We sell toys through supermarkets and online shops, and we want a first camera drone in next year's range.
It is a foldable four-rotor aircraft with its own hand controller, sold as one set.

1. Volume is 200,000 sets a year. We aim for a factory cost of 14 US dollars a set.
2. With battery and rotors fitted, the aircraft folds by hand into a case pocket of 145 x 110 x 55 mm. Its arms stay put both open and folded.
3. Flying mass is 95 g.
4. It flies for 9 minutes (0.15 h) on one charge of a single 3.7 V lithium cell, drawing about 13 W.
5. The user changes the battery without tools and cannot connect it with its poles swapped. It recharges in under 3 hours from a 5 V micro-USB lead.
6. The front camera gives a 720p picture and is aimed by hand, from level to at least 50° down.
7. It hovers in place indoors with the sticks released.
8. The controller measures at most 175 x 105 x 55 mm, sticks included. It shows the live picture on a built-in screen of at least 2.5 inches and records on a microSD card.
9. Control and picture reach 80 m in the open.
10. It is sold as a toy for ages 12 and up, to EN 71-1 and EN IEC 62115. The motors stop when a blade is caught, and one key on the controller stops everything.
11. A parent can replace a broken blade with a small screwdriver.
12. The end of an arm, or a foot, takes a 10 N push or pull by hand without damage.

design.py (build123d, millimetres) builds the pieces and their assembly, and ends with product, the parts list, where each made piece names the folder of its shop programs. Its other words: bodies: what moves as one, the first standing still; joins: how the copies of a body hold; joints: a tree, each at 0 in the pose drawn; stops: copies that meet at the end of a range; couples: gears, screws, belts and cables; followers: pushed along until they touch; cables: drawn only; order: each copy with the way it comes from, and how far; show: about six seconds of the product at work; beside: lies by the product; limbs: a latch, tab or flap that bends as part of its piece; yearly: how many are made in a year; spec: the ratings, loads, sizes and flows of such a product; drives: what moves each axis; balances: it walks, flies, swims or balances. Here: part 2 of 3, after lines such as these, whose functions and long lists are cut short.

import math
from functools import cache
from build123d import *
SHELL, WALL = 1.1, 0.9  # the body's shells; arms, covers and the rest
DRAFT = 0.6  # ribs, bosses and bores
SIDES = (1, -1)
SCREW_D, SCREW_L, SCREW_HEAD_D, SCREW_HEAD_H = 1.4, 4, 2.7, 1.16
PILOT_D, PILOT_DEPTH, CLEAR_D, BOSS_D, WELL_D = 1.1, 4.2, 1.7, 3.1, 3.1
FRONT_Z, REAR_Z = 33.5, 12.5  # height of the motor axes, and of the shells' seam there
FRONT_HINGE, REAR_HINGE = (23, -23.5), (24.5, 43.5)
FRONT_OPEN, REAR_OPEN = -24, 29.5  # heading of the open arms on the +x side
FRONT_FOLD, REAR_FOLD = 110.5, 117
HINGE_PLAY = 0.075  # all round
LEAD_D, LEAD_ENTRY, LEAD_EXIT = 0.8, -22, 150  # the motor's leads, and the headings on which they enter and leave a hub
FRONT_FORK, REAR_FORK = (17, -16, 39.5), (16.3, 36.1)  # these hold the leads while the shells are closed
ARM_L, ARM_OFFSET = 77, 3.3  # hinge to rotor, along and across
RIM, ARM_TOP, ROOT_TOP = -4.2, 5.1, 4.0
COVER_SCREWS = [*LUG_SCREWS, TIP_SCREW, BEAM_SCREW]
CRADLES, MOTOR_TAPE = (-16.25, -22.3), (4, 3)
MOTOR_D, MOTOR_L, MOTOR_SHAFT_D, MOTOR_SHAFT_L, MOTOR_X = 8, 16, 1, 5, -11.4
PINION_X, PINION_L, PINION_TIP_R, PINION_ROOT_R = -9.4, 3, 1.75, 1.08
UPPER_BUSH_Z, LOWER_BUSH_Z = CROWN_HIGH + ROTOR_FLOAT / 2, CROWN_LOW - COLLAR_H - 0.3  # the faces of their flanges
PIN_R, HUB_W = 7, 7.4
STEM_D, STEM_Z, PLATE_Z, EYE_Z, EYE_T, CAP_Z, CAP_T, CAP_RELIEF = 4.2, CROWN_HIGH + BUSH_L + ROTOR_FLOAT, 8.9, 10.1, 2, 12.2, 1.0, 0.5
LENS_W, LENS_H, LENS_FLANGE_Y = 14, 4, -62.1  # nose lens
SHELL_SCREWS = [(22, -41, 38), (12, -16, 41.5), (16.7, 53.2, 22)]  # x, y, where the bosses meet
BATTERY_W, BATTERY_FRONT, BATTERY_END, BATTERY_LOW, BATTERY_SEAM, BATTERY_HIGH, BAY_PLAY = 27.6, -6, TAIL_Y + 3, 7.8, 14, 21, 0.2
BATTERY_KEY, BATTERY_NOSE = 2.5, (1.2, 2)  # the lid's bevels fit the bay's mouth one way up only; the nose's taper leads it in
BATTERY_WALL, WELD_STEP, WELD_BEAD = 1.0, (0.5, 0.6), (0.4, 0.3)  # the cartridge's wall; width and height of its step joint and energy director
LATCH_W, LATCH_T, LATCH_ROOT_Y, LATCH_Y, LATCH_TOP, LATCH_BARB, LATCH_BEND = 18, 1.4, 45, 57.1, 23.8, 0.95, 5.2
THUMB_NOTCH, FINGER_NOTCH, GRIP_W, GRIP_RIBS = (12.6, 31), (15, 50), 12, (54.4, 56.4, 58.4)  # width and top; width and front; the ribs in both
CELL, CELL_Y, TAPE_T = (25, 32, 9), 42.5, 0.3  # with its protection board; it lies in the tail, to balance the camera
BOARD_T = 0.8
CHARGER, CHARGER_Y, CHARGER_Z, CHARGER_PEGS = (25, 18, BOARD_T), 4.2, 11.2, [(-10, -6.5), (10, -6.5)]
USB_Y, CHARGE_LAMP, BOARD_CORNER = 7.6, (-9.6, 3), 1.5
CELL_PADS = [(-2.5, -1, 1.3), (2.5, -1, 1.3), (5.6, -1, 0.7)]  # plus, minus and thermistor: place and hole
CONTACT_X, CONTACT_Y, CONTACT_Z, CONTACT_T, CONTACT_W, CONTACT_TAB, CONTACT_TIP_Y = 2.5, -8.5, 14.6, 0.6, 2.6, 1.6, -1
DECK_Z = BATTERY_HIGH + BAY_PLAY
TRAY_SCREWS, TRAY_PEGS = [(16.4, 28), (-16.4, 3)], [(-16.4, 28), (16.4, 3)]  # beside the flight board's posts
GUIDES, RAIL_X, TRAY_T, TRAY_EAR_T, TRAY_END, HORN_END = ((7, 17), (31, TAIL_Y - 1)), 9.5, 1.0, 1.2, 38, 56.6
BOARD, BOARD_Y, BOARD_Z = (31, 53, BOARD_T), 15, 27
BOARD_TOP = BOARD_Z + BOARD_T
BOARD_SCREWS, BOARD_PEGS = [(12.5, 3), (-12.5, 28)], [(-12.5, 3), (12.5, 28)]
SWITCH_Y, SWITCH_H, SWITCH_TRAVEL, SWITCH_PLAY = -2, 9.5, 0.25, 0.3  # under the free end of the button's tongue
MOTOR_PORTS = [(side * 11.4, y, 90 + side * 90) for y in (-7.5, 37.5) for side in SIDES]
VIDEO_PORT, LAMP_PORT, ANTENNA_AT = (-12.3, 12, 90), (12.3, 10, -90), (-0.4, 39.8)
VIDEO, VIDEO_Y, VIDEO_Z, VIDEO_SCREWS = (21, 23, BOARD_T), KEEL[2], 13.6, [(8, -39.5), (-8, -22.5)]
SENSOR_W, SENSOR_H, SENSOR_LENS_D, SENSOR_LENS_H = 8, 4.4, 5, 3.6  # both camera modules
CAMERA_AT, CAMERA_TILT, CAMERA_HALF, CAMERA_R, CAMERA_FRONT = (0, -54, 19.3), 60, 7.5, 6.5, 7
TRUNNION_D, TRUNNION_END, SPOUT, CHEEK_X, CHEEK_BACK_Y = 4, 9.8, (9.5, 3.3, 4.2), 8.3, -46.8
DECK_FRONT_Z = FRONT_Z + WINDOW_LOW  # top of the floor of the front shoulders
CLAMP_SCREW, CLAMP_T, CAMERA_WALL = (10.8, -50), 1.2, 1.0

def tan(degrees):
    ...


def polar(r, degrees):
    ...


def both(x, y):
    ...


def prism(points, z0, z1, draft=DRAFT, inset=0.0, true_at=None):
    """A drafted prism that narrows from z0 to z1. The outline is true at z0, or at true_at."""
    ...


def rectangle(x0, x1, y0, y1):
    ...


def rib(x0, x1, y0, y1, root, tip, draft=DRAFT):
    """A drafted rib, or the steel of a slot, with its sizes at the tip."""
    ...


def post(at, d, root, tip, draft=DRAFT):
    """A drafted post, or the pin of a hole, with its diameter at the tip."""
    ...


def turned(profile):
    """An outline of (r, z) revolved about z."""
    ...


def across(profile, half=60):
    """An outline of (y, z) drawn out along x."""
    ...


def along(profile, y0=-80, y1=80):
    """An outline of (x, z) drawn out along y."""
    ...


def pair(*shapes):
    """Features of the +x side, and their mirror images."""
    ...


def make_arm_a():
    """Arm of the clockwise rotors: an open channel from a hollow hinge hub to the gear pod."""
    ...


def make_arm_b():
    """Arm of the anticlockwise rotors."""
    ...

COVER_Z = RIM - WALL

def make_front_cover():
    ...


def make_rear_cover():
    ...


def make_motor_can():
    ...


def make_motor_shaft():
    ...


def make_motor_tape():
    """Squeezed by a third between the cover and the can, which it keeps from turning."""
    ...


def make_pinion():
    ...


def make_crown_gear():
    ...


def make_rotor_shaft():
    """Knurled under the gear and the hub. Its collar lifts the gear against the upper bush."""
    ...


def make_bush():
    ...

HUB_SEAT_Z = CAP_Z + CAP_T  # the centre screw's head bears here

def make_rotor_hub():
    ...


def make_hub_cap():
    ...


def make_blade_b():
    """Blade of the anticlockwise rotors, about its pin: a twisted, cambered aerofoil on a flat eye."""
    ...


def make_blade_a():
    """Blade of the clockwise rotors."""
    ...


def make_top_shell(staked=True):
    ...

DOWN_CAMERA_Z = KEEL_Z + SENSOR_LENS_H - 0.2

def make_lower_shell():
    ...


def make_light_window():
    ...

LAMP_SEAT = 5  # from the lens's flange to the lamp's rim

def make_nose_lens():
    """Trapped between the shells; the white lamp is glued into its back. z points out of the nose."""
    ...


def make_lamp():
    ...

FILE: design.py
# ---------------------------------------------------------------- inside the body

def make_tray():
    """Roofs the battery bay out to its mouth, backs the contact blades, holds the rear motors' leads and carries the flight board."""
    bay, top, back, (fork_x, fork_y) = BATTERY_W / 2 + BAY_PLAY, DECK_Z + TRAY_T, CONTACT_Y - CONTACT_W / 2, REAR_FORK
    side, horn = bay + WALL + 0.1, bay - 1.5
    with BuildPart() as tray:
        with BuildSketch(Plane.XY.offset(DECK_Z)):
            half = [(5.5, back - 1.4), (side, -1), (side, fork_y - 2.6), (fork_x + 1.6, fork_y - 2.6), (fork_x + 1.6, TRAY_END), (horn + 1, TRAY_END),
                    (horn, HORN_END), (RAIL_X, HORN_END), (RAIL_X, TRAY_END)]
            Polygon(*half, *[(-x, y) for x, y in half[::-1]], align=None)
            with Locations((0, 15.5)):
                RectangleRounded(2 * RAIL_X, 19, 2, mode=Mode.SUBTRACT)
            with Locations((0, 32.7)):
                RectangleRounded(2 * RAIL_X, 6, 2, mode=Mode.SUBTRACT)
            with Locations(*both(CONTACT_X, back - 0.1)):  # the blades come down through these with their board
                Rectangle(CONTACT_T + 0.6, CONTACT_TIP_Y - back + 0.6, align=(Align.CENTER, Align.MIN), mode=Mode.SUBTRACT)
            with Locations(*both(fork_x, fork_y - 2)):  # forks, open to the front
                SlotOverall(4 + 2 * LEAD_D + 0.2, LEAD_D + 0.2, rotation=90, mode=Mode.SUBTRACT)
        extrude(amount=TRAY_T)
        with BuildSketch(Plane.XY.offset(DECK_Z)):  # four ears, which reach in under the board's posts
            with Locations(*[(x - math.copysign(1.2, x), y) for x, y in TRAY_SCREWS + TRAY_PEGS]):
                SlotCenterToCenter(2.4, 4.8)
        extrude(amount=TRAY_EAR_T)
        add([post(at, CLEAR_D + 0.1, DECK_Z - 1, DECK_Z + 2, 0) for at in TRAY_SCREWS + TRAY_PEGS], mode=Mode.SUBTRACT)
        add(rib(-5, 5, back - 1.2, back - 0.1, DECK_Z, CONTACT_Z - 1))  # backs the blades as the battery is pushed home
        add([post(at, BOSS_D, top, BOARD_Z) for at in BOARD_SCREWS + BOARD_PEGS])
        add([rib(-bay - 0.7, bay + 0.7, y - TRAY_T / 2, y + TRAY_T / 2, top, top + 2) for _, y in BOARD_SCREWS])  # ties between the posts, against the push on the plugs
        start = BOARD_SCREWS[1][1] + 1
        add(pair(Pos(horn - TRAY_T / 2 - 0.1, 0) * across([(start, top), (HORN_END - 1, top), (TRAY_END, top + 2), (start, top + 2)], TRAY_T / 2)))
        add([post(at, 1.45, BOARD_Z, BOARD_TOP + 0.4, 4) for at in BOARD_PEGS])
        add([post(at, PILOT_D, BOARD_Z + 1, BOARD_Z - PILOT_DEPTH, 0) for at in BOARD_SCREWS], mode=Mode.SUBTRACT)
    return tray.part


# A contact blade's outline, about the middle of its corner: x toward the battery, y up
CONTACT_OUTLINE = [(-CONTACT_W / 2, -CONTACT_W / 2), (CONTACT_TIP_Y - CONTACT_Y - 0.8, -CONTACT_W / 2), (CONTACT_TIP_Y - CONTACT_Y, -0.7),
                   (CONTACT_TIP_Y - CONTACT_Y, 0.7), (CONTACT_TIP_Y - CONTACT_Y - 0.8, CONTACT_W / 2),
                   (CONTACT_W / 2, CONTACT_W / 2), (CONTACT_W / 2, BOARD_Z - CONTACT_Z), (CONTACT_TAB / 2, BOARD_Z - CONTACT_Z),
                   (CONTACT_TAB / 2, BOARD_TOP + 1.2 - CONTACT_Z),
                   (-CONTACT_TAB / 2, BOARD_TOP + 1.2 - CONTACT_Z), (-CONTACT_TAB / 2, BOARD_Z - CONTACT_Z), (-CONTACT_W / 2, BOARD_Z - CONTACT_Z)]
CONTACT_CORNERS = {0: 0.5, 1: 0.3, 2: 0.3, 3: 0.3, 4: 0.3, 5: 0.5, 8: 0.3, 9: 0.3}


def make_contact_blade():
    """Soldered into a slot of the flight board, up to its shoulders, before the board goes in."""
    with BuildPart() as blade:
        with BuildSketch():
            Polygon(*CONTACT_OUTLINE, align=None)
            for k, r in CONTACT_CORNERS.items():
                fillet(vertices().sort_by_distance((*CONTACT_OUTLINE[k], 0))[0], r)
        extrude(amount=CONTACT_T)
    return blade.part


SWITCH_PINS = [(x, SWITCH_Y + y) for x in (-3.25, 3.25) for y in (-2.25, 2.25)]
CONTACT_SLOT, BOARD_HOLE_D, PH_HOLE_D, ANTENNA_D = (CONTACT_T + 0.2, CONTACT_TAB + 0.5), 1.7, 0.75, 0.6


def make_flight_board():
    with BuildPart() as board:
        with BuildSketch():
            with Locations((0, BOARD_Y)):
                RectangleRounded(*BOARD[:2], BOARD_CORNER)
            with Locations(*BOARD_SCREWS, *BOARD_PEGS):
                Circle(BOARD_HOLE_D / 2, mode=Mode.SUBTRACT)
            with Locations(*both(CONTACT_X, CONTACT_Y)):
                SlotOverall(*CONTACT_SLOT[::-1], rotation=90, mode=Mode.SUBTRACT)
            with Locations(ANTENNA_AT):
                Circle(ANTENNA_D / 2, mode=Mode.SUBTRACT)
            with Locations(*SWITCH_PINS):
                Circle(0.55, mode=Mode.SUBTRACT)
            with Locations(*[(x + dx, y) for x, y, _ in MOTOR_PORTS for dx in (-1, 1)]):
                Circle(PH_HOLE_D / 2, mode=Mode.SUBTRACT)
        extrude(amount=BOARD_T)
    return board.part


def make_switch_body():
    with BuildPart() as body:
        Box(6, 6, 3.5, align=(Align.CENTER, Align.CENTER, Align.MIN))
        add(post((0, 0), 3.7, 3.5, 2.2, 0), mode=Mode.SUBTRACT)
        add([rib(x - 0.3, x + 0.15, y - SWITCH_Y - 0.35, y - SWITCH_Y + 0.35, 1.3, -3.5, 0).mirror(plane) for x, y in SWITCH_PINS[2:] for plane in (Plane.YZ, Plane.XZ)])
    return body.part


def make_switch_button():
    with BuildPart() as button:
        add(post((0, 0), 3.5, 2.7, SWITCH_H, 0))
        chamfer(button.edges().group_by(Axis.Z)[-1], 0.15)
    return button.part


def socket(ways, pitch, depth, height, pins):
    """A keyed top-entry wire-to-board header of the JST PH (2.0) or SH (1.0) series."""
    width = (ways - 1) * pitch + (3.9 if pins else 3)
    with BuildPart() as part:
        Box(width, depth, height, align=(Align.CENTER, Align.CENTER, Align.MIN))
        add([rib(-width / 2 + 0.5, width / 2 - 0.5, -depth / 2 + 0.5, depth / 2 - 0.5, height, 1.2, 0), rib(-0.6, 0.6, 0, depth, height, 2, 0)], mode=Mode.SUBTRACT)
        if pins:
            add([post(((k - (ways - 1) / 2) * pitch, 0), 0.55, 0.5, -2.4, 0) for k in range(ways)])
    return part.part


def plug(ways, pitch, depth, height, pins):
    width = (ways - 1) * pitch + (3.9 if pins else 3)
    with BuildPart() as part:
        add([rib(-width / 2 + 0.49, width / 2 - 0.49, -depth / 2 + 0.49, depth / 2 - 0.49, 1.2, height, 0), rib(-0.5, 0.5, 0, depth / 2, 2.4, height, 0)])
        add(rib(-width / 2, width / 2, -depth / 2 + 0.2, depth / 2 - 0.2, height, height + 1.2, 0))
    return part.part


MOTOR_PLUG, CELL_PLUG, VIDEO_PLUG, LAMP_PLUG = (2, 2, 4.5, 6, True), (3, 2, 4.5, 6, True), (4, 1, 2.9, 4.2, False), (2, 1, 2.9, 4.2, False)


def make_motor_socket():
    return socket(*MOTOR_PLUG)


def make_motor_plug():
    return plug(*MOTOR_PLUG)


def make_video_socket():
    return socket(*VIDEO_PLUG)


def make_video_plug():
    return plug(*VIDEO_PLUG)


def make_lamp_socket():
    return socket(*LAMP_PLUG)


def make_lamp_plug():
    return plug(*LAMP_PLUG)


def make_video_module():
    """Wi-Fi video transmitter with two camera inputs."""
    with BuildPart() as module:
        with BuildSketch():
            RectangleRounded(*VIDEO[:2], 1)
            with Locations(*[(x, y - VIDEO_Y) for x, y in VIDEO_SCREWS]):
                Circle(BOARD_HOLE_D / 2, mode=Mode.SUBTRACT)
        extrude(amount=BOARD_T)
        for x0, x1, y0, y1, h in ((-3.5, 3.5, -3, 4, 0.9), (-6, 5, -11, -7.5, 1.2), (6.5, 10, -4, 6, 1.2), (-9, -5, -4, 1, 1.5),
                                  (-3, 3, 8, 11, 2.4)):  # radio chip, two flex sockets, flash, supply socket
            add(rib(x0, x1, y0, y1, BOARD_T, BOARD_T + h, 0))
    return module.part


def make_camera_module():
    """Sensor board, holder and lens barrel; it looks along +z, and the holder's shoulder is at z = 0."""
    with BuildPart() as camera:
        Box(SENSOR_W, SENSOR_W, SENSOR_H, align=(Align.CENTER, Align.CENTER, Align.MAX))
        add(post((0, 0), SENSOR_LENS_D, 0, SENSOR_LENS_H, 0))
        add(post((0, 0), 1.6, SENSOR_LENS_H, SENSOR_LENS_H - 0.6, 55), mode=Mode.SUBTRACT)
    return camera.part


PAD_T = VIDEO_Z - DOWN_CAMERA_Z - SENSOR_H + 1  # foam, squeezed by a third


def make_camera_pad():
    with BuildPart() as pad:
        Box(7, 7, PAD_T, align=(Align.CENTER, Align.CENTER, Align.MIN))
    return pad.part


def camera_form(inset=0.0, past=0.0):
    """Half of the camera's housing: x along the lens, z along the tilt axis."""
    with BuildPart() as form:
        with BuildSketch(Plane.XY.offset(-past)):
            Circle(CAMERA_R - inset)
            Rectangle(CAMERA_FRONT - inset, 2 * (CAMERA_R - inset), align=(Align.MIN, Align.CENTER))
            fillet(vertices().group_by(Axis.X)[-1], 3 - inset)
        extrude(amount=CAMERA_HALF - inset + past, taper=1)
    return form.part


def camera_openings():
    """The lens's hole, and the slot in the spout through which the flat cable leaves."""
    return [Rot(0, 90, 0) * post((0, 0), SENSOR_LENS_D + 0.2, CAMERA_FRONT - 2, CAMERA_FRONT + 1, 0),
            rib(-SPOUT[0] - 1, -CAMERA_R + 2, -0.5, 0.5, -1, SPOUT[2] - CAMERA_WALL, 1)]


CAMERA_SHOULDER = CAMERA_FRONT - SENSOR_LENS_H


def make_camera_half():
    """Two of these, face to face, shut the camera in: each has a peg, a socket and a trunnion."""
    under, side = CAMERA_HALF - CAMERA_WALL / 2, SENSOR_W / 2 + 0.1
    with BuildPart() as half:
        add(camera_form())
        fillet(half.edges().group_by(Axis.Z)[-1], 0.8)
        add(prism(rectangle(-SPOUT[0], -CAMERA_R + 1, -SPOUT[1] / 2, SPOUT[1] / 2), 0, SPOUT[2], 1))
        add(post((0, 0), TRUNNION_D, CAMERA_HALF, TRUNNION_END, 0))
        add(camera_form(CAMERA_WALL, 0.5), mode=Mode.SUBTRACT)
        back = CAMERA_SHOULDER - SENSOR_H - 0.05
        add(rib(back - CAMERA_WALL, CAMERA_SHOULDER + CAMERA_WALL + 0.05, -side - CAMERA_WALL, side + CAMERA_WALL, under,
                side - 1.2) - rib(back, CAMERA_SHOULDER + 0.05, -side, side, 0, side))  # the module's pocket
        add(rib(back + CAMERA_WALL, CAMERA_SHOULDER - CAMERA_WALL, -side + CAMERA_WALL, side - CAMERA_WALL, 0, CAMERA_HALF - CAMERA_WALL), mode=Mode.SUBTRACT)
        add([post((-3, y), 3.2, under, 0) for y in (-3.7, 3.7)])
        add(post((-3, 3.7), 1, 0, -1.4, 2))
        add([post((-3, -3.7), 1.15, -1, 1.8, 0), post((0, 0), TRUNNION_D - 2 * CAMERA_WALL, TRUNNION_END + 1, CAMERA_HALF, 0), *camera_openings()], mode=Mode.SUBTRACT)
    return half.part


def make_friction_ring():
    with BuildPart() as ring:
        Torus(TRUNNION_D / 2 + 0.5, 0.5)
    return ring.part


def make_camera_clamp():
    """Covers the camera's hatch, shuts its trunnions in, stops its spout at full tilt and backs the nose lens."""
    _, y, z = CAMERA_AT
    top, front = DECK_FRONT_Z + CLAMP_T, y - CAMERA_FRONT - 0.6
    with BuildPart() as clamp:
        with BuildSketch(Plane.XY.offset(DECK_FRONT_Z)):
            Polygon(*rectangle(-10.6, 10.6, front, CHEEK_BACK_Y + 1), align=None)
            with Locations((0, CLAMP_SCREW[1])):
                SlotCenterToCenter(2 * CLAMP_SCREW[0], 4.4)
            with Locations(*both(*CLAMP_SCREW)):
                Circle(CLEAR_D / 2, mode=Mode.SUBTRACT)
        extrude(amount=CLAMP_T)
        add(pair(rib(CHEEK_X + 0.05, TRUNNION_END, y - TRUNNION_D / 2 + 0.05, y + TRUNNION_D / 2 - 0.05, DECK_FRONT_Z, z + TRUNNION_D / 2 + HINGE_PLAY)))
        add(pair(rib(6, 7.2, LENS_FLANGE_Y + 1.2, LENS_FLANGE_Y + 4, top, FRONT_Z + 1.5)))
    return clamp.part


# ---------------------------------------------------------------- battery cartridge

BATTERY_SIDE = [(BATTERY_W / 2 - BATTERY_NOSE[0], BATTERY_FRONT), (BATTERY_W / 2, BATTERY_FRONT + BATTERY_NOSE[1]), (BATTERY_W / 2, BATTERY_END)]
BATTERY_OUTLINE = BATTERY_SIDE + [(-x, y) for x, y in BATTERY_SIDE[::-1]]
RECEPTACLE = (10, 7, 5.2)
CHARGER_TOP = CHARGER_Z + BOARD_T


def battery_form(end, inset=0.0, past=0.0):
    """One half of the cartridge, from the seam to its end at BATTERY_LOW or BATTERY_HIGH."""
    way, (rise, run) = math.copysign(1, end - BATTERY_SEAM), BATTERY_NOSE
    level, corner = end - way * inset * math.hypot(rise, run) / run, BATTERY_W / 2 - 0.1 - inset * math.sqrt(2)
    with BuildPart() as form:
        add(prism(BATTERY_OUTLINE, BATTERY_SEAM - way * past, end - way * inset, 1, inset, true_at=BATTERY_SEAM))
        add(across([(BATTERY_FRONT - run, level - 2 * way * rise), (BATTERY_FRONT + 3 * run, level + 2 * way * rise), (BATTERY_FRONT - run, level + 2 * way * rise)]),
            mode=Mode.SUBTRACT)
        if way > 0:
            add(pair(along([(corner + 2, end - BATTERY_KEY - 2), (corner + 2, end + 1), (corner - BATTERY_KEY - 1, end + 1)])), mode=Mode.SUBTRACT)
    return form.part


def battery_openings(top):
    """For the receptacle and for the micro-USB plug."""
    way, half = 1 if top else -1, RECEPTACLE[0] / 2 + 0.1
    return [rib(-half, half, BATTERY_FRONT - 1, BATTERY_FRONT + 2, BATTERY_SEAM - way, CHARGER_TOP + RECEPTACLE[2] + 0.1 if top else CHARGER_TOP - 0.1, 3),
            rib(BATTERY_W / 2 - 2, BATTERY_W / 2 + 1, USB_Y - 4.2, USB_Y + 4.2, BATTERY_SEAM - way, CHARGER_TOP + 3.2 if top else CHARGER_TOP - 0.5, 3)]


def seam_ring(outer, inner, root, tip, lean=0.0):
    """A band round the cartridge's seam, between two insets from its outline."""
    return prism(BATTERY_OUTLINE, root, tip, lean, outer) - prism(BATTERY_OUTLINE, 2 * tip - root, root, lean, inner, true_at=root)


def bulkhead(end):
    """Shuts the cell in, inside the airframe; the hollow end behind it takes a knock."""
    y = CELL_Y + CELL[1] / 2 + 0.3
    return rib(-BATTERY_W, BATTERY_W, y, y + BATTERY_WALL, end, BATTERY_SEAM, 0.5) & battery_form(end, BATTERY_WALL / 2)


def grip(z, way):
    """Ribs and an end lip, for the thumb on the latch or the finger under the case."""
    ribs = [(y, 0.5) for y in GRIP_RIBS] + [(BATTERY_END - 1.6, 1.2)]
    return [rib(-GRIP_W / 2 + 0.2, GRIP_W / 2 - 0.2, y, y + BATTERY_WALL, z - way * 0.1, z + way * h, 5) for y, h in ribs]


def latch_gap(end):
    """The tapered room between the lid's closed roof and the latch, out to `end`."""
    widen, under = (end - LATCH_ROOT_Y) * tan(DRAFT), LATCH_TOP - LATCH_T
    roof = BATTERY_HIGH + (BATTERY_END - LATCH_ROOT_Y) * tan(DRAFT) + 0.02
    with BuildPart() as gap:
        with BuildSketch(Plane.YZ):
            Polygon((LATCH_ROOT_Y, roof), (end, roof - widen), (end, under + widen), (LATCH_ROOT_Y, under), align=None)
            fillet(vertices().group_by(Axis.X)[0], 0.5)
        extrude(amount=LATCH_W / 2, both=True)
    return gap.part


LATCH_RAMP = [(LATCH_ROOT_Y - 5.6, BATTERY_HIGH), (LATCH_ROOT_Y - 2.8, LATCH_TOP)]


def latch_hollow(wall):
    """Cores out the ramp from which the latch springs."""
    (y0, z0), (y1, z1), step = *LATCH_RAMP, wall * math.sqrt(2)
    ramp = across([(y0 + step - 2, z0 - 2), (LATCH_ROOT_Y, z0 - 2), (LATCH_ROOT_Y, z1 + 1), (y1 + step + 1, z1 + 1)])
    return ramp & rib(wall - LATCH_W / 2, LATCH_W / 2 - wall, 0, LATCH_ROOT_Y - wall * 1.3, z0 - 2, z1 - wall, 1)


CHARGER_POSTS = [(x, CHARGER_Y + y) for x, y in CHARGER_PEGS]
CHARGER_RESTS = both(10.5, CHARGER_Y + CHARGER[1] / 2 - 1)


def make_battery_case():
    floor = BATTERY_LOW + BATTERY_WALL
    with BuildPart() as case:
        add(battery_form(BATTERY_LOW))
        chamfer(case.edges().group_by(Axis.Z)[0].filter_by(Axis.Y), 0.5)
        add([battery_form(BATTERY_LOW, BATTERY_WALL, 1), *battery_openings(False)], mode=Mode.SUBTRACT)
        add([bulkhead(BATTERY_LOW), *grip(BATTERY_LOW, -1)])
        add([post(at, 2.6, floor - 0.2, CHARGER_Z) for at in CHARGER_POSTS] + [post(at, 1.4, floor - 0.2, CHARGER_Z) for at in CHARGER_RESTS])
        add([post(at, 1.45, CHARGER_Z, CHARGER_TOP - 0.1, 4) for at in CHARGER_POSTS])
        add(rib(-8, 8, CELL_Y - CELL[1] / 2 - 1.4, CELL_Y - CELL[1] / 2 - 0.4, floor - 0.2, floor + 3))  # keeps the cell back in a crash
        (w, h), (bead_w, bead_h) = WELD_STEP, WELD_BEAD  # the bead on the step's floor melts into the lid's tongue
        add(seam_ring(BATTERY_WALL - w - 0.05, BATTERY_WALL + 0.05, BATTERY_SEAM, BATTERY_SEAM - h), mode=Mode.SUBTRACT)
        bead = seam_ring(BATTERY_WALL - (w + bead_w) / 2, BATTERY_WALL - (w - bead_w) / 2, BATTERY_SEAM - h, BATTERY_SEAM - h + bead_h, 30)
        add(bead - battery_openings(False))
    return case.part


def make_battery_lid():
    with BuildPart() as lid:
        add(battery_form(BATTERY_HIGH))
        add(seam_ring(BATTERY_WALL - WELD_STEP[0], BATTERY_WALL, BATTERY_SEAM, BATTERY_SEAM - WELD_STEP[1]))
        # the latch stands above the roof: a tongue on a ramp, with two barbs that catch inside the tail and a ribbed pad between them
        end = BATTERY_END - 0.15
        add(across([*LATCH_RAMP, (end, LATCH_TOP), (end, BATTERY_HIGH)], LATCH_W / 2))
        barb = [(LATCH_Y - 3.4, LATCH_TOP), (LATCH_Y, LATCH_TOP), (LATCH_Y, LATCH_TOP + LATCH_BARB), (LATCH_Y - 0.6, LATCH_TOP + LATCH_BARB)]
        add([across(barb, LATCH_W / 2) - across(barb, THUMB_NOTCH[0] / 2 + 0.2), *grip(LATCH_TOP, 1)])
        add([battery_form(BATTERY_HIGH, BATTERY_WALL), *battery_openings(True), latch_gap(BATTERY_END), latch_hollow(BATTERY_WALL)], mode=Mode.SUBTRACT)
        add(bulkhead(BATTERY_HIGH))
        add([post(at, 2.4, BATTERY_HIGH - 0.5, CHARGER_TOP) for at in CHARGER_POSTS])  # hold the charge board down
        add(post((CHARGE_LAMP[0], CHARGER_Y + CHARGE_LAMP[1]), 1.5, BATTERY_HIGH - 2, BATTERY_HIGH + 1), mode=Mode.SUBTRACT)  # the charge lamp shows here
    return lid.part


def make_charge_board():
    with BuildPart() as board:
        with BuildSketch():
            RectangleRounded(*CHARGER[:2], BOARD_CORNER)
            with Locations(*CHARGER_PEGS):
                Circle(BOARD_HOLE_D / 2, mode=Mode.SUBTRACT)
            for x, y, hole in CELL_PADS:
                with Locations((x, y)):
                    Circle(hole / 2, mode=Mode.SUBTRACT)
        extrude(amount=BOARD_T)
    return board.part


def make_receptacle():
    """Two-pole socket with forked spring contacts for blades 0.6 thick at 5 pitch; its mouth is at y = 0."""
    with BuildPart() as part:
        Box(*RECEPTACLE, align=(Align.CENTER, Align.MIN, Align.MIN))
        z = CONTACT_Z - CHARGER_TOP
        add(pair(rib(CONTACT_X - CONTACT_T / 2, CONTACT_X + CONTACT_T / 2, -1, RECEPTACLE[1] - 1, z - CONTACT_W / 2 - 0.3, z + CONTACT_W / 2 + 0.3, 0)),
            mode=Mode.SUBTRACT)
        mouth = Pos(CONTACT_X, 0, z) * Rot(-90, 0, 0) * rib(-CONTACT_T / 2, CONTACT_T / 2, -CONTACT_W / 2 - 0.3, CONTACT_W / 2 + 0.3, 0, 1, 30)
        add(pair(mouth), mode=Mode.SUBTRACT)
    return part.part


def pouch(size):
    with BuildPart() as cell:
        Box(*size, align=(Align.CENTER, Align.CENTER, Align.MIN))
        fillet(cell.edges().filter_by(Axis.Y), 1.5)
    return cell.part


def make_cell():
    return pouch(CELL)


def make_cell_tape():
    with BuildPart() as tape:
        Box(18, 24, TAPE_T, align=(Align.CENTER, Align.CENTER, Align.MIN))
    return tape.part


def tapping_screw(d, length, head_d, head_h):
    with BuildPart() as screw:
        with BuildSketch(Plane.XZ):
            Polygon((0, -length), (0.1 * d, -length), (d / 2, 0.8 * d - length), (d / 2, 0), (head_d / 2, 0), (head_d / 2, 0.55 * head_h),
                    (0.35 * head_d, head_h), (0, head_h), align=None)
        revolve(axis=Axis.Z)
        add([Rot(0, 0, a) * rib(-0.36 * d, 0.36 * d, -0.09 * d, 0.09 * d, head_h + 0.1, 0.45 * head_h, 8) for a in (0, 90)], mode=Mode.SUBTRACT)  # cross recess
    return screw.part


def make_screw():
    return tapping_screw(SCREW_D, SCREW_L, SCREW_HEAD_D, SCREW_HEAD_H)


# ---------------------------------------------------------------- hand controller, about the middle between its sticks

HAND_OUTLINE = [(44.5, 33.5, 6), (44.5, 24.8, 2), (79, 16.4, 9), (79, -58, 14)]  # corners of the +x half, with their radii
HAND_WALL, HAND_RIB, HAND_BACK, HAND_SEAM, HAND_FACE = 1.6, 1.3, 4, 19, 30
HUMP, HUMP_Y, HATCH_W, HATCH_SCREW_X = (78, 52), -16, 38, 34.2  # the battery hump on the back, and the cover across it
HAND_CEILING = HAND_FACE - HAND_WALL
BUMPER_FROM, BUMPER_IN, BUMPER_OUT, BUMPER_H = (31, 18.5), (41.8, 30.8), (46, 35), 2.2
SCREEN_Y, BEZEL, BEZEL_TOP, WINDOW, VIEW = 2.2, (79.5, 54.5), 32, (72, 47.5, 1.2), (57.6, 43.2)
DISPLAY, DISPLAY_X, DISPLAY_TOP = (69.2, 50, 2.4), -2.9, 29.3  # 2.8 inch panel: its active area lies off centre, away from its tail
STICK_X, STICK_TILT, RING_R, RING_H, STICK_HOLE_R = 58.4, 20, (17, 14.2), 4, 12.9
DOME_R, DOME_RIM, KNOB_R, KNOB_Z, KNOB_TOP, KNOB_GROOVES, KNOB_DIMPLES = 14.3, 4.2, 11, 16, 21.5, 28, 20  # heights from the stick's pivot
LEVER_D, LEVER_FLAT, LEVER_TOP, NECK_D, NECK_TOP = 4, 0.6, 12.6, 5, 18.6
# Face keys of the +x side and the middle: place, width, height, corner radius, and where the key's spring arm ends
RAIL_Y, RAIL_W, RISERS, KEY_TOP, KEY_PLAY = -49.5, 3, (35.5, 73), 31.2, 0.25
ROW_KEYS = [((12.75 * k, -34.4), 7.8, 7.6, 2.6, (12.75 * k, RAIL_Y)) for k in range(-2, 3)]
ROUND_KEY = ((62.8, -37.4), 8, 8, 4, (62.8, RAIL_Y))
SIDE_KEYS = [((48.3, -24), 9.8, 6.2, 2.8, (RISERS[0], -24)), ((60.9, -24), 9.8, 6.2, 2.8, (RISERS[1], -24)), ((48.3, -34.4), 9.8, 6.2, 2.8, (48.3, RAIL_Y)), ROUND_KEY]
KEYS = ROW_KEYS + [((side * x, y), w, h, r, (side * ex, ey)) for side in SIDES for (x, y), w, h, r, (ex, ey) in SIDE_KEYS]
COLLAR, PANEL_X, PANEL_Y = (14.5, 1.5), 38.5, -28.3
LAMP_HOLES = [(20.9 + 3.35 * k, -42.9) for k in range(4)]
SHOULDER_AT, SHOULDER_HEADING, SHOULDER, SHOULDER_PROUD = (58, 21.5), -13.7, (21, 8), 2
# Inside
HAND_BOARD, HAND_BOARD_Y, HAND_BOARD_Z, HAND_BOARD_CORNER, HAND_HOLE_D = (144, 70, 1.2), -20.8, 16.8, 8, 2.4
HAND_BOARD_TOP = HAND_BOARD_Z + HAND_BOARD[2]
PEG_D, KEY_TRAVEL, GATE_NOTCH = 2, 0.5, (0.5, 4)
PIVOT_Z, KEY_SWITCH_H, STRIP_Z, STRIP_T, SHOULDER_REACH = HAND_BOARD_TOP + 7, 1.5, 26.2, 1.2, 8.25
FORK, SPRING_W, SPRING_BACK = (-23, -17.5), 5, -HAND_WALL - 0.1 - STRIP_T  # a shoulder key's spring, along and across the edge
HAND_SCREW, HAND_PILOT, HAND_BOSS_D = (2, 8, 3.8, 1.66), (1.4, 9.5), 4.2
HAND_SCREWS = [at for place in ((41, 9), (41.5, -43), (68, -16)) for at in both(*place)]
STRIP_PEGS = [at for place in ((19, RAIL_Y), (55.5, RAIL_Y), (RISERS[0], -30), (RISERS[1], -30)) for at in both(*place)]
STICK_PINS = [(2.5 * k, -10) for k in (-1, 0, 1)] + [(-10, 2.5 * k) for k in (-1, 0, 1)]
STICK_LUGS = [(x, y) for x in (-6.3, 6.3) for y in (-5, 5)]  # of the stick's steel frame
STICK_PIN_HOLE, STICK_LUG_HOLE = 1, 1.5
HAND_PEGS, HAND_PEG_HOLE = both(33, -49), 2.2  # locate the board on the back
HAND_CELL, HAND_CELL_X, CELL_BAY, CELL_BAY_Z = (50, 30, 6), 4.6, (62, 32), 8.5  # the cell with its protection board, and its bay under the cover
HATCH_SCREWS, HATCH_SEAT_Z, HATCH_SPIGOT = both(HATCH_SCREW_X, HUMP_Y), 1.9, (3.8, 0.8)
CELL_PORT, DISPLAY_PORT, HAND_ANTENNA = (-25.6, HUMP_Y + 9), (-26, SCREEN_Y), (24, -6)
CARD_PORT, CARD_NOTCH = (53, -49.2), (12.4, 4.4)  # for a microSD card, 11 wide, whose grip ridge stands out of the case

def tablet(at, w, h, r, z0, z1, draft=1.0):
    """A drafted block with round corners, with its sizes at z0."""
    if 2 * r == w == h:
        return post(at, w - 2 * tan(draft) * abs(z1 - z0), z0, z1, draft)
    with BuildPart() as part:
        for z in (z0, z1):
            inset = tan(draft) * abs(z - z0)
            with BuildSketch(Plane((*at, z))):
                RectangleRounded(w - 2 * inset, h - 2 * inset, r - inset)
        loft(ruled=True)
    return part.part


def hand_form(end, inset=0.0, past=0.0):
    """One half of the controller's case, from the seam to its face or its back; with an inset, the room inside it."""
    way = math.copysign(1, end - HAND_SEAM)
    corners = HAND_OUTLINE + [(-x, y, r) for x, y, r in HAND_OUTLINE[::-1]]
    with BuildPart() as form:
        add(prism([c[:2] for c in corners], HAND_SEAM - way * past, end - way * inset, 2, inset, true_at=HAND_SEAM))
        for x, y, r in corners:
            upright = form.edges().filter_by(lambda e: e.bounding_box().size.Z > 5).sort_by_distance((x, y, (HAND_SEAM + end) / 2))[0]
            fillet(upright, r + inset if (abs(x), y, r) == HAND_OUTLINE[1] else r - inset)
        fillet(form.edges().group_by(Axis.Z)[-1 if way > 0 else 0], (2.6 if way > 0 else 4.2) - inset)
    return form.part


def bumpers(end):
    """The raised guards round the screen's upper corners."""
    with BuildPart() as part:
        add(tablet((0, 0), 2 * BUMPER_OUT[0], 2 * BUMPER_OUT[1], 7.5, HAND_SEAM, end))
        add(tablet((0, 0), 2 * BUMPER_IN[0], 2 * BUMPER_IN[1], 3.3, end, HAND_SEAM), mode=Mode.SUBTRACT)
        add(rib(BUMPER_FROM[0], 60, BUMPER_FROM[1], 60, HAND_SEAM, end, 1), mode=Mode.INTERSECT)
        fillet(part.edges().group_by(Axis.Z)[-1 if end > HAND_SEAM else 0], 1)
    return pair(part.part)


SHOULDER_PLANE = Plane((*SHOULDER_AT, HAND_SEAM), x_dir=(*polar(1, SHOULDER_HEADING), 0), z_dir=(*polar(1, SHOULDER_HEADING + 90), 0))
ON_SHOULDER = Pos(*SHOULDER_AT) * Rot(0, 0, SHOULDER_HEADING)


def hand_notches(way):
    """A half's share of the openings for the shoulder keys, the charging plug and the memory card."""
    half, edge = SHOULDER[0] / 2 + KEY_PLAY, HAND_OUTLINE[-1][1]
    return [*pair(ON_SHOULDER * rib(-half, half, -2.5, 1, HAND_SEAM - way, HAND_SEAM + way * (SHOULDER[1] / 2 + KEY_PLAY), 3)),
            rib(-5.6, 5.6, edge - 1, edge + 2.5, HAND_SEAM - way, HAND_SEAM + way * 3.8, 3),
            Pos(CARD_PORT[0], 0) * rib(-CARD_NOTCH[0] / 2, CARD_NOTCH[0] / 2, edge - 1, edge + 2.5, HAND_SEAM - way, HAND_SEAM + way * CARD_NOTCH[1] / 2, 3)]


def keys(grow, z0, z1, draft=1.0):
    """The face keys' forms from z0 to z1; the two round ones stand higher, in their collars."""
    return [tablet(at, w + 2 * grow, h + 2 * grow, r + grow, z0, z1 + COLLAR[1] * (w == h), draft) for at, w, h, r, _ in KEYS]


def under_face(inset=0.0):
    """The rooms under the sticks' rings, and the display's pocket."""
    (foot, crest), top = RING_R, HAND_FACE + RING_H
    ring = turned([(0, HAND_CEILING - 1), (foot - 0.4 + inset, HAND_CEILING - 1), (foot - 0.6 + inset, HAND_CEILING),
                   (crest - 1 + inset, top - HAND_WALL + inset), (0, top - HAND_WALL + inset)])
    w, h = DISPLAY[0] / 2 + 0.15 + inset, DISPLAY[1] / 2 + 0.15 + inset
    return [*pair(Pos(STICK_X, 0) * ring), rib(DISPLAY_X - w, DISPLAY_X + w, SCREEN_Y - h, SCREEN_Y + h, HAND_CEILING - 1, DISPLAY_TOP + inset, 2)]


def make_controller_front():
    top = HAND_FACE + RING_H
    with BuildPart() as bezel:
        add(tablet((0, SCREEN_Y), *BEZEL, 5.5, HAND_FACE - 0.5, BEZEL_TOP, 25))
        fillet(bezel.edges().group_by(Axis.Z)[-1], 1)
    with BuildPart() as front:
        add([hand_form(HAND_FACE), bezel.part, *bumpers(HAND_FACE + BUMPER_H)])
        add(pair(Pos(STICK_X, 0) * turned([(0, HAND_CEILING), (RING_R[0], HAND_CEILING), (RING_R[0] - 0.05, HAND_FACE), (RING_R[1], top), (0, top)]),
                 post(ROUND_KEY[0], COLLAR[0] - 2 * COLLAR[1], HAND_FACE - 0.2, HAND_FACE + COLLAR[1], 45)))
        add([hand_form(HAND_FACE, HAND_WALL, 1), *under_face(), *hand_notches(1), *keys(KEY_PLAY, HAND_CEILING - 0.5, HAND_FACE + 0.5)], mode=Mode.SUBTRACT)
        with BuildSketch(Plane.XY.offset(HAND_CEILING - 0.01)):
            with Locations(*both(STICK_X, 0)):
                Circle(STICK_HOLE_R)
            with Locations(*LAMP_HOLES):
                Circle(0.6)
            with Locations((0, SCREEN_Y)):
                Rectangle(*VIEW)
        extrude(amount=8, mode=Mode.SUBTRACT)
        with BuildSketch(Plane((0, SCREEN_Y, BEZEL_TOP - WINDOW[2]))):
            RectangleRounded(WINDOW[0] + 0.2, WINDOW[1] + 0.2, 2.6)
        extrude(amount=WINDOW[2] + 0.1, mode=Mode.SUBTRACT)
        with BuildSketch(Plane.XY.offset(HAND_FACE - 0.3)):  # the groove round the lower panel
            with Locations((0, PANEL_Y - 20)):
                RectangleRounded(2 * PANEL_X + 0.7, 40.7, 4.35)
                RectangleRounded(2 * PANEL_X - 0.7, 39.3, 3.65, mode=Mode.SUBTRACT)
        extrude(amount=0.31, mode=Mode.SUBTRACT)
        add([post(at, HAND_BOSS_D, HAND_CEILING + 0.3, HAND_BOARD_TOP) for at in HAND_SCREWS])
        add([post(at, HAND_PILOT[0], HAND_BOARD_TOP - 1, HAND_BOARD_TOP + HAND_PILOT[1]) for at in HAND_SCREWS], mode=Mode.SUBTRACT)
        add(pair(ON_SHOULDER * rib(FORK[1] - 1.6, FORK[1], SPRING_BACK - HAND_RIB, SPRING_BACK + STRIP_T + HAND_RIB, HAND_CEILING + 0.3,
                                   HAND_SEAM + SPRING_W / 2)))  # shuts the back's forks, beside the display
        add([post(at, d, HAND_CEILING + 0.3, z, 0) for at in STRIP_PEGS for d, z in ((3.8, STRIP_Z + STRIP_T), (PEG_D, STRIP_Z - 0.3))])
    return front.part


def hand_wells(grow=0.0):
    return [post(at, HAND_SCREW[2] + 0.5 + 2 * grow, -1, HAND_BOARD_Z - HAND_RIB + grow) for at in HAND_SCREWS]


def hump(inset=0.0):
    """The battery hump on the back; with an inset, the room inside it."""
    with BuildPart() as part:
        add(tablet((0, HUMP_Y), HUMP[0] - 2 * inset, HUMP[1] - 2 * inset, 5.5 - inset, HAND_BACK + inset, inset, 5))
        fillet(part.edges().group_by(Axis.Z)[0], 3.4 - inset)
    return part.part


def hatch_band(grow, root, tip):
    """The strip across the hump that the battery cover takes."""
    return prism(rectangle(-HUMP[0], HUMP[0], HUMP_Y - HATCH_W / 2, HUMP_Y + HATCH_W / 2), root, tip, 1, -grow, true_at=HAND_BACK)


def hump_ends(inset=0.0):
    """What the cover leaves of the hump; with an inset, their hollows."""
    return (hump(inset) - hatch_band(0.15 + inset, -1, HAND_BACK + 2)).solids()


def cell_bay(grow=0.0):
    w, h = (size / 2 + grow for size in CELL_BAY)
    return rib(-w, w, HUMP_Y - h, HUMP_Y + h, HAND_BACK - 1, CELL_BAY_Z + grow, 1)


def make_controller_back():
    """The cell lies in a bay that opens outward, with a window up to its socket."""
    with BuildPart() as inside:
        add([*hand_wells(HAND_RIB), cell_bay(HAND_RIB)])
        add([post(at, HAND_BOSS_D, 0, HATCH_SEAT_Z + HAND_SCREW[1] + 2) for at in HATCH_SCREWS])
        add([post(at, d, 0, z, draft) for at in HAND_PEGS for d, z, draft in ((2.8, HAND_BOARD_Z, DRAFT), (HAND_PEG_HOLE - 0.2, HAND_BOARD_TOP, 0))])
        add([post(at, 1.2, HAND_BOARD_TOP, HAND_BOARD_TOP + 1, 21) for at in HAND_PEGS])
        # tongues that centre the front, and forks that hold the shoulder keys' springs
        top, side = HAND_OUTLINE[0][1], HAND_OUTLINE[-1][0]
        for wall in (Pos(20, top) * Rot(0, 0, 90), Pos(side, -20), Pos(side, -40)):
            add(pair(wall * rib(-4.5, 0, 0, HAND_RIB, 0, HAND_SEAM - 1), wall * rib(-4.5, -HAND_WALL - 0.2, 0, HAND_RIB, HAND_SEAM - 1, HAND_SEAM + 2)))
        fork = rib(*FORK, SPRING_BACK - HAND_RIB, SPRING_BACK + STRIP_T + HAND_RIB, 0, HAND_SEAM + SPRING_W / 2 - 0.3)
        add(pair(ON_SHOULDER * (fork - rib(FORK[0] - 1, FORK[1] + 1, SPRING_BACK, SPRING_BACK + STRIP_T, HAND_SEAM + SPRING_W, HAND_SEAM - SPRING_W / 2))))
        add(hand_form(HAND_BACK, HAND_WALL / 2, 4), mode=Mode.INTERSECT)
    with BuildPart() as back:
        add([hand_form(HAND_BACK), *bumpers(HAND_BACK + 4.5), *hump_ends()])
        add([hand_form(HAND_BACK, HAND_WALL, 1), *hump_ends(HAND_WALL), *hand_notches(-1)], mode=Mode.SUBTRACT)
        add(inside.part)
        add([post(at, HATCH_SPIGOT[0], HAND_BACK, HAND_BACK - HATCH_SPIGOT[1], 8) for at in HATCH_SCREWS])
        add([*hand_wells(), *[post(at, HAND_HOLE_D, HAND_BOARD_Z - 2, HAND_BOARD_Z + 1, 0) for at in HAND_SCREWS]], mode=Mode.SUBTRACT)
        x, y = CELL_PORT
        add([cell_bay(), rib(-CELL_BAY[0] / 2, x + 5.4, y - 7, y + 7, CELL_BAY_Z - 1, CELL_BAY_Z + 2, 0)], mode=Mode.SUBTRACT)
        add([post(at, HAND_PILOT[0], 0, HATCH_SEAT_Z + HAND_SCREW[1] + 0.7) for at in HATCH_SCREWS], mode=Mode.SUBTRACT)
    return back.part


def hatch_wells(grow=0.0):
    return [post(at, HAND_SCREW[2] + 0.5 + 2 * grow, -1, HATCH_SEAT_Z + grow) for at in HATCH_SCREWS]


def make_cell_cover():
    """Lies between the hump's ends, on two spigots of the back."""
    with BuildPart() as cover:
        add(hump() & hatch_band(0, HAND_BACK, -1))
        add(hump(HAND_WALL) & hatch_band(-HAND_RIB, HAND_BACK + 2, 0), mode=Mode.SUBTRACT)
        add([post(at, HAND_SCREW[2] + 0.5 + 2 * HAND_RIB, HAND_WALL - 0.3, HAND_BACK) for at in HATCH_SCREWS])
        add([*hatch_wells(), *[post(at, HAND_HOLE_D, 0, HAND_BACK, 0) for at in HATCH_SCREWS]], mode=Mode.SUBTRACT)
        add([post(at, HATCH_SPIGOT[0] + 0.2, HAND_BACK, HAND_BACK - HATCH_SPIGOT[1], 8) for at in HATCH_SCREWS], mode=Mode.SUBTRACT)
    return cover.part


def make_screen_window():
    with BuildPart() as window:
        with BuildSketch():
            RectangleRounded(*WINDOW[:2], 2.5)
            with Locations((WINDOW[0] / 2, 0)):  # the gate's stub lies in this notch
                Rectangle(*GATE_NOTCH, align=(Align.MAX, Align.CENTER), mode=Mode.SUBTRACT)
        extrude(amount=WINDOW[2])
    return window.part


def make_display():
    with BuildPart() as display:
        Box(*DISPLAY, align=(Align.CENTER, Align.CENTER, Align.MAX))
    return display.part


def make_key_strip():
    """All thirteen face keys, each on a spring arm from one rail, each with a plunger down to its switch."""
    with BuildPart() as strip:
        with BuildSketch(Plane.XY.offset(STRIP_Z)):
            for (x, y), *_, (ex, ey) in KEYS:
                with Locations(((x + ex) / 2, (y + ey) / 2)):
                    Rectangle(abs(x - ex) + 1.6, abs(y - ey) + 1.6)
            with Locations((0, RAIL_Y)):
                Rectangle(2 * RISERS[1] + RAIL_W, RAIL_W)
            with Locations(*[at for x in RISERS for at in both(x, RAIL_Y)]):
                Rectangle(RAIL_W, SIDE_KEYS[0][0][1] - RAIL_Y + 0.8, align=(Align.CENTER, Align.MIN))
            with Locations(*STRIP_PEGS):
                Circle(2.4)
            # cemented on the shoulders of the front's pegs: the middle pair locates the strip, the far ones have room
            for pegs, room in ((STRIP_PEGS[:2], 0.2), (STRIP_PEGS[2:], 0.6)):
                with Locations(*pegs):
                    Circle((PEG_D + room) / 2, mode=Mode.SUBTRACT)
        extrude(amount=STRIP_T)
        add(keys(0, STRIP_Z, KEY_TOP))
        fillet(strip.edges().filter_by_position(Axis.Z, KEY_TOP - 0.1, KEY_TOP + 2), 0.5)
        add(keys(-STRIP_T, STRIP_Z - 0.1, KEY_TOP - STRIP_T), mode=Mode.SUBTRACT)
        add([post(at, 2, KEY_TOP - 0.5 + COLLAR[1] * (w == h), HAND_BOARD_TOP + KEY_SWITCH_H + KEY_PLAY) for at, w, h, *_ in KEYS])
    return strip.part


def make_shoulder_key():
    """A cup on a flat spring, with a plunger to a side switch; z points out of the case."""
    flange = SPRING_BACK + STRIP_T
    with BuildPart() as key:
        with BuildSketch(Plane.XY.offset(SPRING_BACK)):
            RectangleRounded(SHOULDER[0] + 2, SHOULDER[1] + 2, 1)
            Rectangle(-FORK[0], SPRING_W, align=(Align.MAX, Align.CENTER))
        extrude(amount=STRIP_T)
        add(tablet((0, 0), *SHOULDER, 1, flange, SHOULDER_PROUD))
        fillet(key.edges().group_by(Axis.Z)[-1], 0.6)
        w, h = (size / 2 - STRIP_T - 0.1 for size in SHOULDER)
        add(rib(-w, w, -h, h, SPRING_BACK - 1, SHOULDER_PROUD - STRIP_T, 1), mode=Mode.SUBTRACT)
        add(post((0, 0), 1.7, SHOULDER_PROUD - 0.5, -SHOULDER_REACH))
    return key.part


def keyed(d, root, tip, draft=DRAFT):
    """A round shaft with one flat, as on the sticks' levers."""
    return post((0, 0), d, root, tip, draft) - prism(rectangle(d / 2 - LEVER_FLAT, d, -d, d), tip, root, draft)


def make_stick_module():
    """Two-axis stick with centring spring, about its pivot; a potentiometer stands on two of its sides, and four lugs anchor its frame."""
    floor, reach = HAND_BOARD_TOP - PIVOT_Z, (LEVER_D / 2 + 0.02) / math.cos(math.radians(STICK_TILT))
    with BuildPart() as module:
        add([rib(-8, 8, -8, 8, floor, 4.5, 0), rib(-5, 5, -11.5, -8, floor, 2.5, 0), rib(-11.5, -8, -5, 5, floor, 2.5, 0)])
        add([post(at, hole - 0.2, floor, floor - 2.5, 0) for places, hole in ((STICK_PINS, STICK_PIN_HOLE), (STICK_LUGS, STICK_LUG_HOLE)) for at in places])
        Sphere(4, mode=Mode.SUBTRACT)
        add(turned([(0, 0), (reach, 0), (reach + 5 * tan(STICK_TILT), 5), (0, 5)]), mode=Mode.SUBTRACT)
    return module.part


def make_stick_lever():
    with BuildPart() as lever:
        Sphere(3.96)
        add([post((0, 0), LEVER_D, 0, 7, 0), keyed(LEVER_D, 7, LEVER_TOP, 0)])
    return lever.part


def make_stick_dome():
    with BuildPart() as dome:
        Sphere(DOME_R)
        Sphere(DOME_R - STRIP_T, mode=Mode.SUBTRACT)
        split(bisect_by=Plane.XY.offset(DOME_RIM))
        add([post((0, 0), LEVER_D + 2 * STRIP_T, DOME_R - 0.8, 8.2), keyed(NECK_D, DOME_R - 0.8, NECK_TOP)])
        add([keyed(LEVER_D - 0.1, 8, LEVER_TOP), post((0, 0), 1.8, 8, NECK_TOP - STRIP_T)], mode=Mode.SUBTRACT)
    return dome.part


def make_stick_knob():
    """A grooved cone with a dished tip."""
    tip_r, shoulder = 5.4, KNOB_Z + 1.5
    with BuildPart() as knob:
        with BuildSketch(Plane.XZ):
            with BuildLine():
                Polyline((tip_r - 1, KNOB_TOP), (tip_r, KNOB_TOP), (KNOB_R - 0.1, shoulder), (KNOB_R, KNOB_Z), (KNOB_R - 1.5, KNOB_Z), (KNOB_R - 1.6, KNOB_Z + 0.5),
                         (tip_r - 0.3, KNOB_TOP - 1.9), (NECK_D / 2 + 1.4, KNOB_TOP - 1.9), (NECK_D / 2 + 1.3, KNOB_Z), (0, KNOB_Z), (0, KNOB_TOP - 1.1))
                TangentArc((0, KNOB_TOP - 1.1), (tip_r - 1, KNOB_TOP), tangent=(1, 0))
            make_face()
        revolve(axis=Axis.Z)
        groove = along([(tip_r + 0.7, KNOB_TOP - 0.85), (KNOB_R + 0.6, shoulder - 0.85), (KNOB_R + 0.6, KNOB_TOP), (tip_r + 0.7, KNOB_TOP)], -0.25, 0.25)
        with PolarLocations(0, KNOB_GROOVES):
            add(groove, mode=Mode.SUBTRACT)
        with PolarLocations(tip_r - 0.5, KNOB_DIMPLES):
            add(post((0, 0), 0.45, KNOB_TOP + 0.1, KNOB_TOP - 0.25, 10), mode=Mode.SUBTRACT)
        add(keyed(NECK_D + 0.08, KNOB_Z - 1, NECK_TOP), mode=Mode.SUBTRACT)
    return knob.part


def make_controller_board():
    with BuildPart() as board:
        with BuildSketch():
            with Locations((0, HAND_BOARD_Y)):
                RectangleRounded(*HAND_BOARD[:2], HAND_BOARD_CORNER)
            holes = [(*at, HAND_HOLE_D) for at in HAND_SCREWS] + [(*at, HAND_PEG_HOLE) for at in HAND_PEGS] + [(*HAND_ANTENNA, ANTENNA_D)]
            holes += [(side * STICK_X + x, y, hole) for side in SIDES for places, hole in ((STICK_PINS, STICK_PIN_HOLE), (STICK_LUGS, STICK_LUG_HOLE)) for x, y in places]
            holes += [(CELL_PORT[0] + k * CELL_PLUG[1], CELL_PORT[1], PH_HOLE_D) for k in (-1, 0, 1)]
            for x, y, hole in holes:
                with Locations((x, y)):
                    Circle(hole / 2, mode=Mode.SUBTRACT)
        extrude(amount=HAND_BOARD[2])
    return board.part


def make_controller_cell():
    return pouch(HAND_CELL)


def make_cell_socket():
    return socket(*CELL_PLUG)


def make_cell_plug():
    return plug(*CELL_PLUG)


def make_controller_screw():
    return tapping_screw(*HAND_SCREW)


# ---------------------------------------------------------------- where the pieces stand

# Each arm: name, side, hinge, heading, hand (1 has the clockwise rotor), fold, the hub's heading and the swing of its two blades
ARMS = [("front right", 1, (*FRONT_HINGE, FRONT_Z), FRONT_OPEN, 1, FRONT_FOLD, -12, (75, -97)),
        ("front left", -1, (*FRONT_HINGE, FRONT_Z), FRONT_OPEN, -1, FRONT_FOLD, -17, (87, -77)),
        ("rear right", 1, (*REAR_HINGE, REAR_Z), REAR_OPEN, -1, REAR_FOLD, -7, (-79, 36)),
        ("rear left", -1, (*REAR_HINGE, REAR_Z), REAR_OPEN, 1, REAR_FOLD, 82, (-107, -14))]
HEADINGS = [heading if side > 0 else 180 - heading for _, side, _, heading, *_ in ARMS]
PIVOTS = [Pos(side * x, y, z) for _, side, (x, y, z), *_ in ARMS]
PODS = [pivot * Rot(0, 0, heading) * Pos(ARM_L, -arm[4] * ARM_OFFSET) for pivot, heading, arm in zip(PIVOTS, HEADINGS, ARMS)]
MOTORS = [pod * Pos(MOTOR_X, 0) * Rot(0, 90, 0) for pod in PODS]
ROTORS = [Pos(pod.position) * Rot(0, 0, arm[6]) for pod, arm in zip(PODS, ARMS)]
BLADES = [[rotor * Rot(0, 0, 180 * k) * Pos(PIN_R, 0, EYE_Z + EYE_T / 2) * Rot(0, 0, swing) for k, swing in enumerate(arm[7])] for rotor, arm in zip(ROTORS, ARMS)]
CLOCKWISE, ANTICLOCKWISE = (0, 3), (1, 2)
FLIP = Rot(180, 0, 0)
CAMERA = Location(Plane(CAMERA_AT, x_dir=(0, -1, 0), z_dir=(1, 0, 0)))
NOSE = Location(Plane((0, LENS_FLANGE_Y, FRONT_Z), x_dir=(1, 0, 0), z_dir=(0, -1, 0)))
*PORTS, VIDEO_AT, LAMP_AT = (Pos(x, y, BOARD_TOP) * Rot(0, 0, turn) for x, y, turn in (*MOTOR_PORTS, VIDEO_PORT, LAMP_PORT))
HAND = Pos(221, -7) * Rot(0, 0, -4)
CELL_PORT_AT = HAND * Pos(*CELL_PORT, HAND_BOARD_Z) * FLIP
STICKS = [HAND * Pos(*at, PIVOT_Z) for at in both(STICK_X, 0)]
SHOULDERS = [HAND * Location(SHOULDER_PLANE), HAND * Pos(0, 0, 2 * HAND_SEAM) * Rot(0, 180, 0) * Location(SHOULDER_PLANE)]

if __name__ == "__main__":
    tape, screw, bush, can, shaft, pinion, crown = make_cell_tape(), make_screw(), make_bush(), make_motor_can(), make_motor_shaft(), make_pinion(), make_crown_gear()
    arm_a, arm_b, front_cover, rear_cover = make_arm_a(), make_arm_b(), make_front_cover(), make_rear_cover()
    rotor_shaft, hub, cap, blade_a, blade_b = make_rotor_shaft(), make_rotor_hub(), make_hub_cap(), make_blade_a(), make_blade_b()
    half, ring, module, contact = make_camera_half(), make_friction_ring(), make_camera_module(), make_contact_blade()
    motor_tape, motor_socket, motor_plug = make_motor_tape(), make_motor_socket(), make_motor_plug()
    stick, lever, dome, knob = make_stick_module(), make_stick_lever(), make_stick_dome(), make_stick_knob()
    shoulder_key, hand_screw = make_shoulder_key(), make_controller_screw()
    assembly = Compound(children=[
        Location() * make_lower_shell(),  # Lower shell-1
        Location() * make_top_shell(),  # Top shell-1
        Location() * make_light_window(),  # Light window-1
        NOSE * make_nose_lens(),  # Nose lens-1
        NOSE * Pos(0, 0, -LAMP_SEAT) * make_lamp(),  # Nose lamp-1
        *[Pos(*at, z - SHELL) * FLIP * screw for x, y, z in SHELL_SCREWS for at in both(x, y)],  # Shell screw
        Location() * make_tray(),  # Battery tray-1
        *[Pos(*at, DECK_Z + TRAY_EAR_T) * screw for at in TRAY_SCREWS],  # Tray screw
        *[Location(Plane((x - CONTACT_T / 2, y, CONTACT_Z), x_dir=(0, 1, 0), z_dir=(1, 0, 0))) * contact for x, y in both(CONTACT_X, CONTACT_Y)],  # Contact blade
        Pos(0, 0, BOARD_Z) * make_flight_board(),  # Flight board-1
        *[Pos(*at, BOARD_TOP) * screw for at in BOARD_SCREWS],  # Board screw
        Pos(0, SWITCH_Y, BOARD_TOP) * make_switch_body(),  # Power switch-1
        Pos(0, SWITCH_Y, BOARD_TOP) * make_switch_button(),  # Switch button-1
        *[port * motor_socket for port in PORTS],  # Motor socket
        *[port * motor_plug for port in PORTS],  # Motor plug
        VIDEO_AT * make_video_socket(),  # Video socket-1
        VIDEO_AT * make_video_plug(),  # Video plug-1
        LAMP_AT * make_lamp_socket(),  # Lamp socket-1
        LAMP_AT * make_lamp_plug(),  # Lamp plug-1
        Pos(0, VIDEO_Y, VIDEO_Z) * make_video_module(),  # Video module-1
        *[Pos(*at, VIDEO_Z + BOARD_T) * screw for at in VIDEO_SCREWS],  # Video screw
        Pos(0, VIDEO_Y, DOWN_CAMERA_Z) * FLIP * module,  # Downward camera-1
        Pos(0, VIDEO_Y, DOWN_CAMERA_Z + SENSOR_H) * make_camera_pad(),  # Camera pad-1
        *[CAMERA * turn * half for turn in (Location(), FLIP)],  # Camera housing
        CAMERA * Pos(CAMERA_SHOULDER, 0) * Rot(0, 90, 0) * module,  # Front camera-1
        *[CAMERA * Pos(0, 0, side * (CAMERA_HALF + CHEEK_X) / 2) * ring for side in SIDES],  # Friction ring
        Location() * make_camera_clamp(),  # Camera clamp-1
        *[Pos(*at, DECK_FRONT_Z + CLAMP_T) * screw for at in both(*CLAMP_SCREW)],  # Clamp screw
        Location() * make_battery_case(),  # Battery case-1
        Location() * make_battery_lid(),  # Battery lid-1
        Pos(0, CELL_Y, BATTERY_LOW + BATTERY_WALL) * tape,  # Cell tape-1
        Pos(0, CELL_Y, BATTERY_LOW + BATTERY_WALL + TAPE_T) * make_cell(),  # Battery cell-1
        Pos(0, CHARGER_Y, CHARGER_Z) * make_charge_board(),  # Charge board-1
        Pos(0, BATTERY_FRONT, CHARGER_TOP) * make_receptacle(),  # Battery receptacle-1
        *[PODS[k] * arm_a for k in CLOCKWISE],  # Arm A
        *[PODS[k] * arm_b for k in ANTICLOCKWISE],  # Arm B
        *[pod * front_cover for pod in PODS[:2]],  # Front arm cover
        *[pod * rear_cover for pod in PODS[2:]],  # Rear arm cover
        *[pod * Pos(*at, COVER_Z) * FLIP * screw for pod in PODS for at in COVER_SCREWS],  # Cover screw
        *[motor * can for motor in MOTORS],  # Motor can
        *[pod * Pos(sum(CRADLES) / 2, 0, RIM) * motor_tape for pod in PODS],  # Motor tape
        *[motor * shaft for motor in MOTORS],  # Motor shaft
        *[pod * Pos(PINION_X, 0) * Rot(0, 90, 0) * Rot(0, 0, 180) * pinion for pod in PODS],  # Pinion
        *[pod * crown for pod in PODS],  # Crown gear
        *[pod * rotor_shaft for pod in PODS],  # Rotor shaft
        *[pod * Pos(0, 0, UPPER_BUSH_Z) * bush for pod in PODS],  # Upper bush
        *[pod * Pos(0, 0, LOWER_BUSH_Z) * FLIP * bush for pod in PODS],  # Lower bush
        *[rotor * hub for rotor in ROTORS],  # Rotor hub
        *[rotor * cap for rotor in ROTORS],  # Hub cap
        *[rotor * Pos(0, 0, HUB_SEAT_Z) * screw for rotor in ROTORS],  # Hub screw
        *[place * blade_a for k in CLOCKWISE for place in BLADES[k]],  # Rotor blade A
        *[place * blade_b for k in ANTICLOCKWISE for place in BLADES[k]],  # Rotor blade B
        HAND * make_controller_back(),  # Controller back-1
        HAND * make_controller_front(),  # Controller front-1
        HAND * Pos(0, SCREEN_Y, BEZEL_TOP - WINDOW[2]) * make_screen_window(),  # Screen window-1
        HAND * Pos(DISPLAY_X, SCREEN_Y, DISPLAY_TOP) * make_display(),  # Display-1
        HAND * make_key_strip(),  # Key strip-1
        *[place * shoulder_key for place in SHOULDERS],  # Shoulder key
        HAND * Pos(0, 0, HAND_BOARD_Z) * make_controller_board(),  # Controller board-1
        *[place * stick for place in STICKS],  # Stick module
        *[place * lever for place in STICKS],  # Stick lever
        *[place * dome for place in STICKS],  # Stick dome
        *[place * knob for place in STICKS],  # Stick knob
        CELL_PORT_AT * make_cell_socket(),  # Cell socket-1
        CELL_PORT_AT * make_cell_plug(),  # Cell plug-1
        HAND * Pos(HAND_CELL_X, HUMP_Y, CELL_BAY_Z) * FLIP * tape,  # Controller tape-1
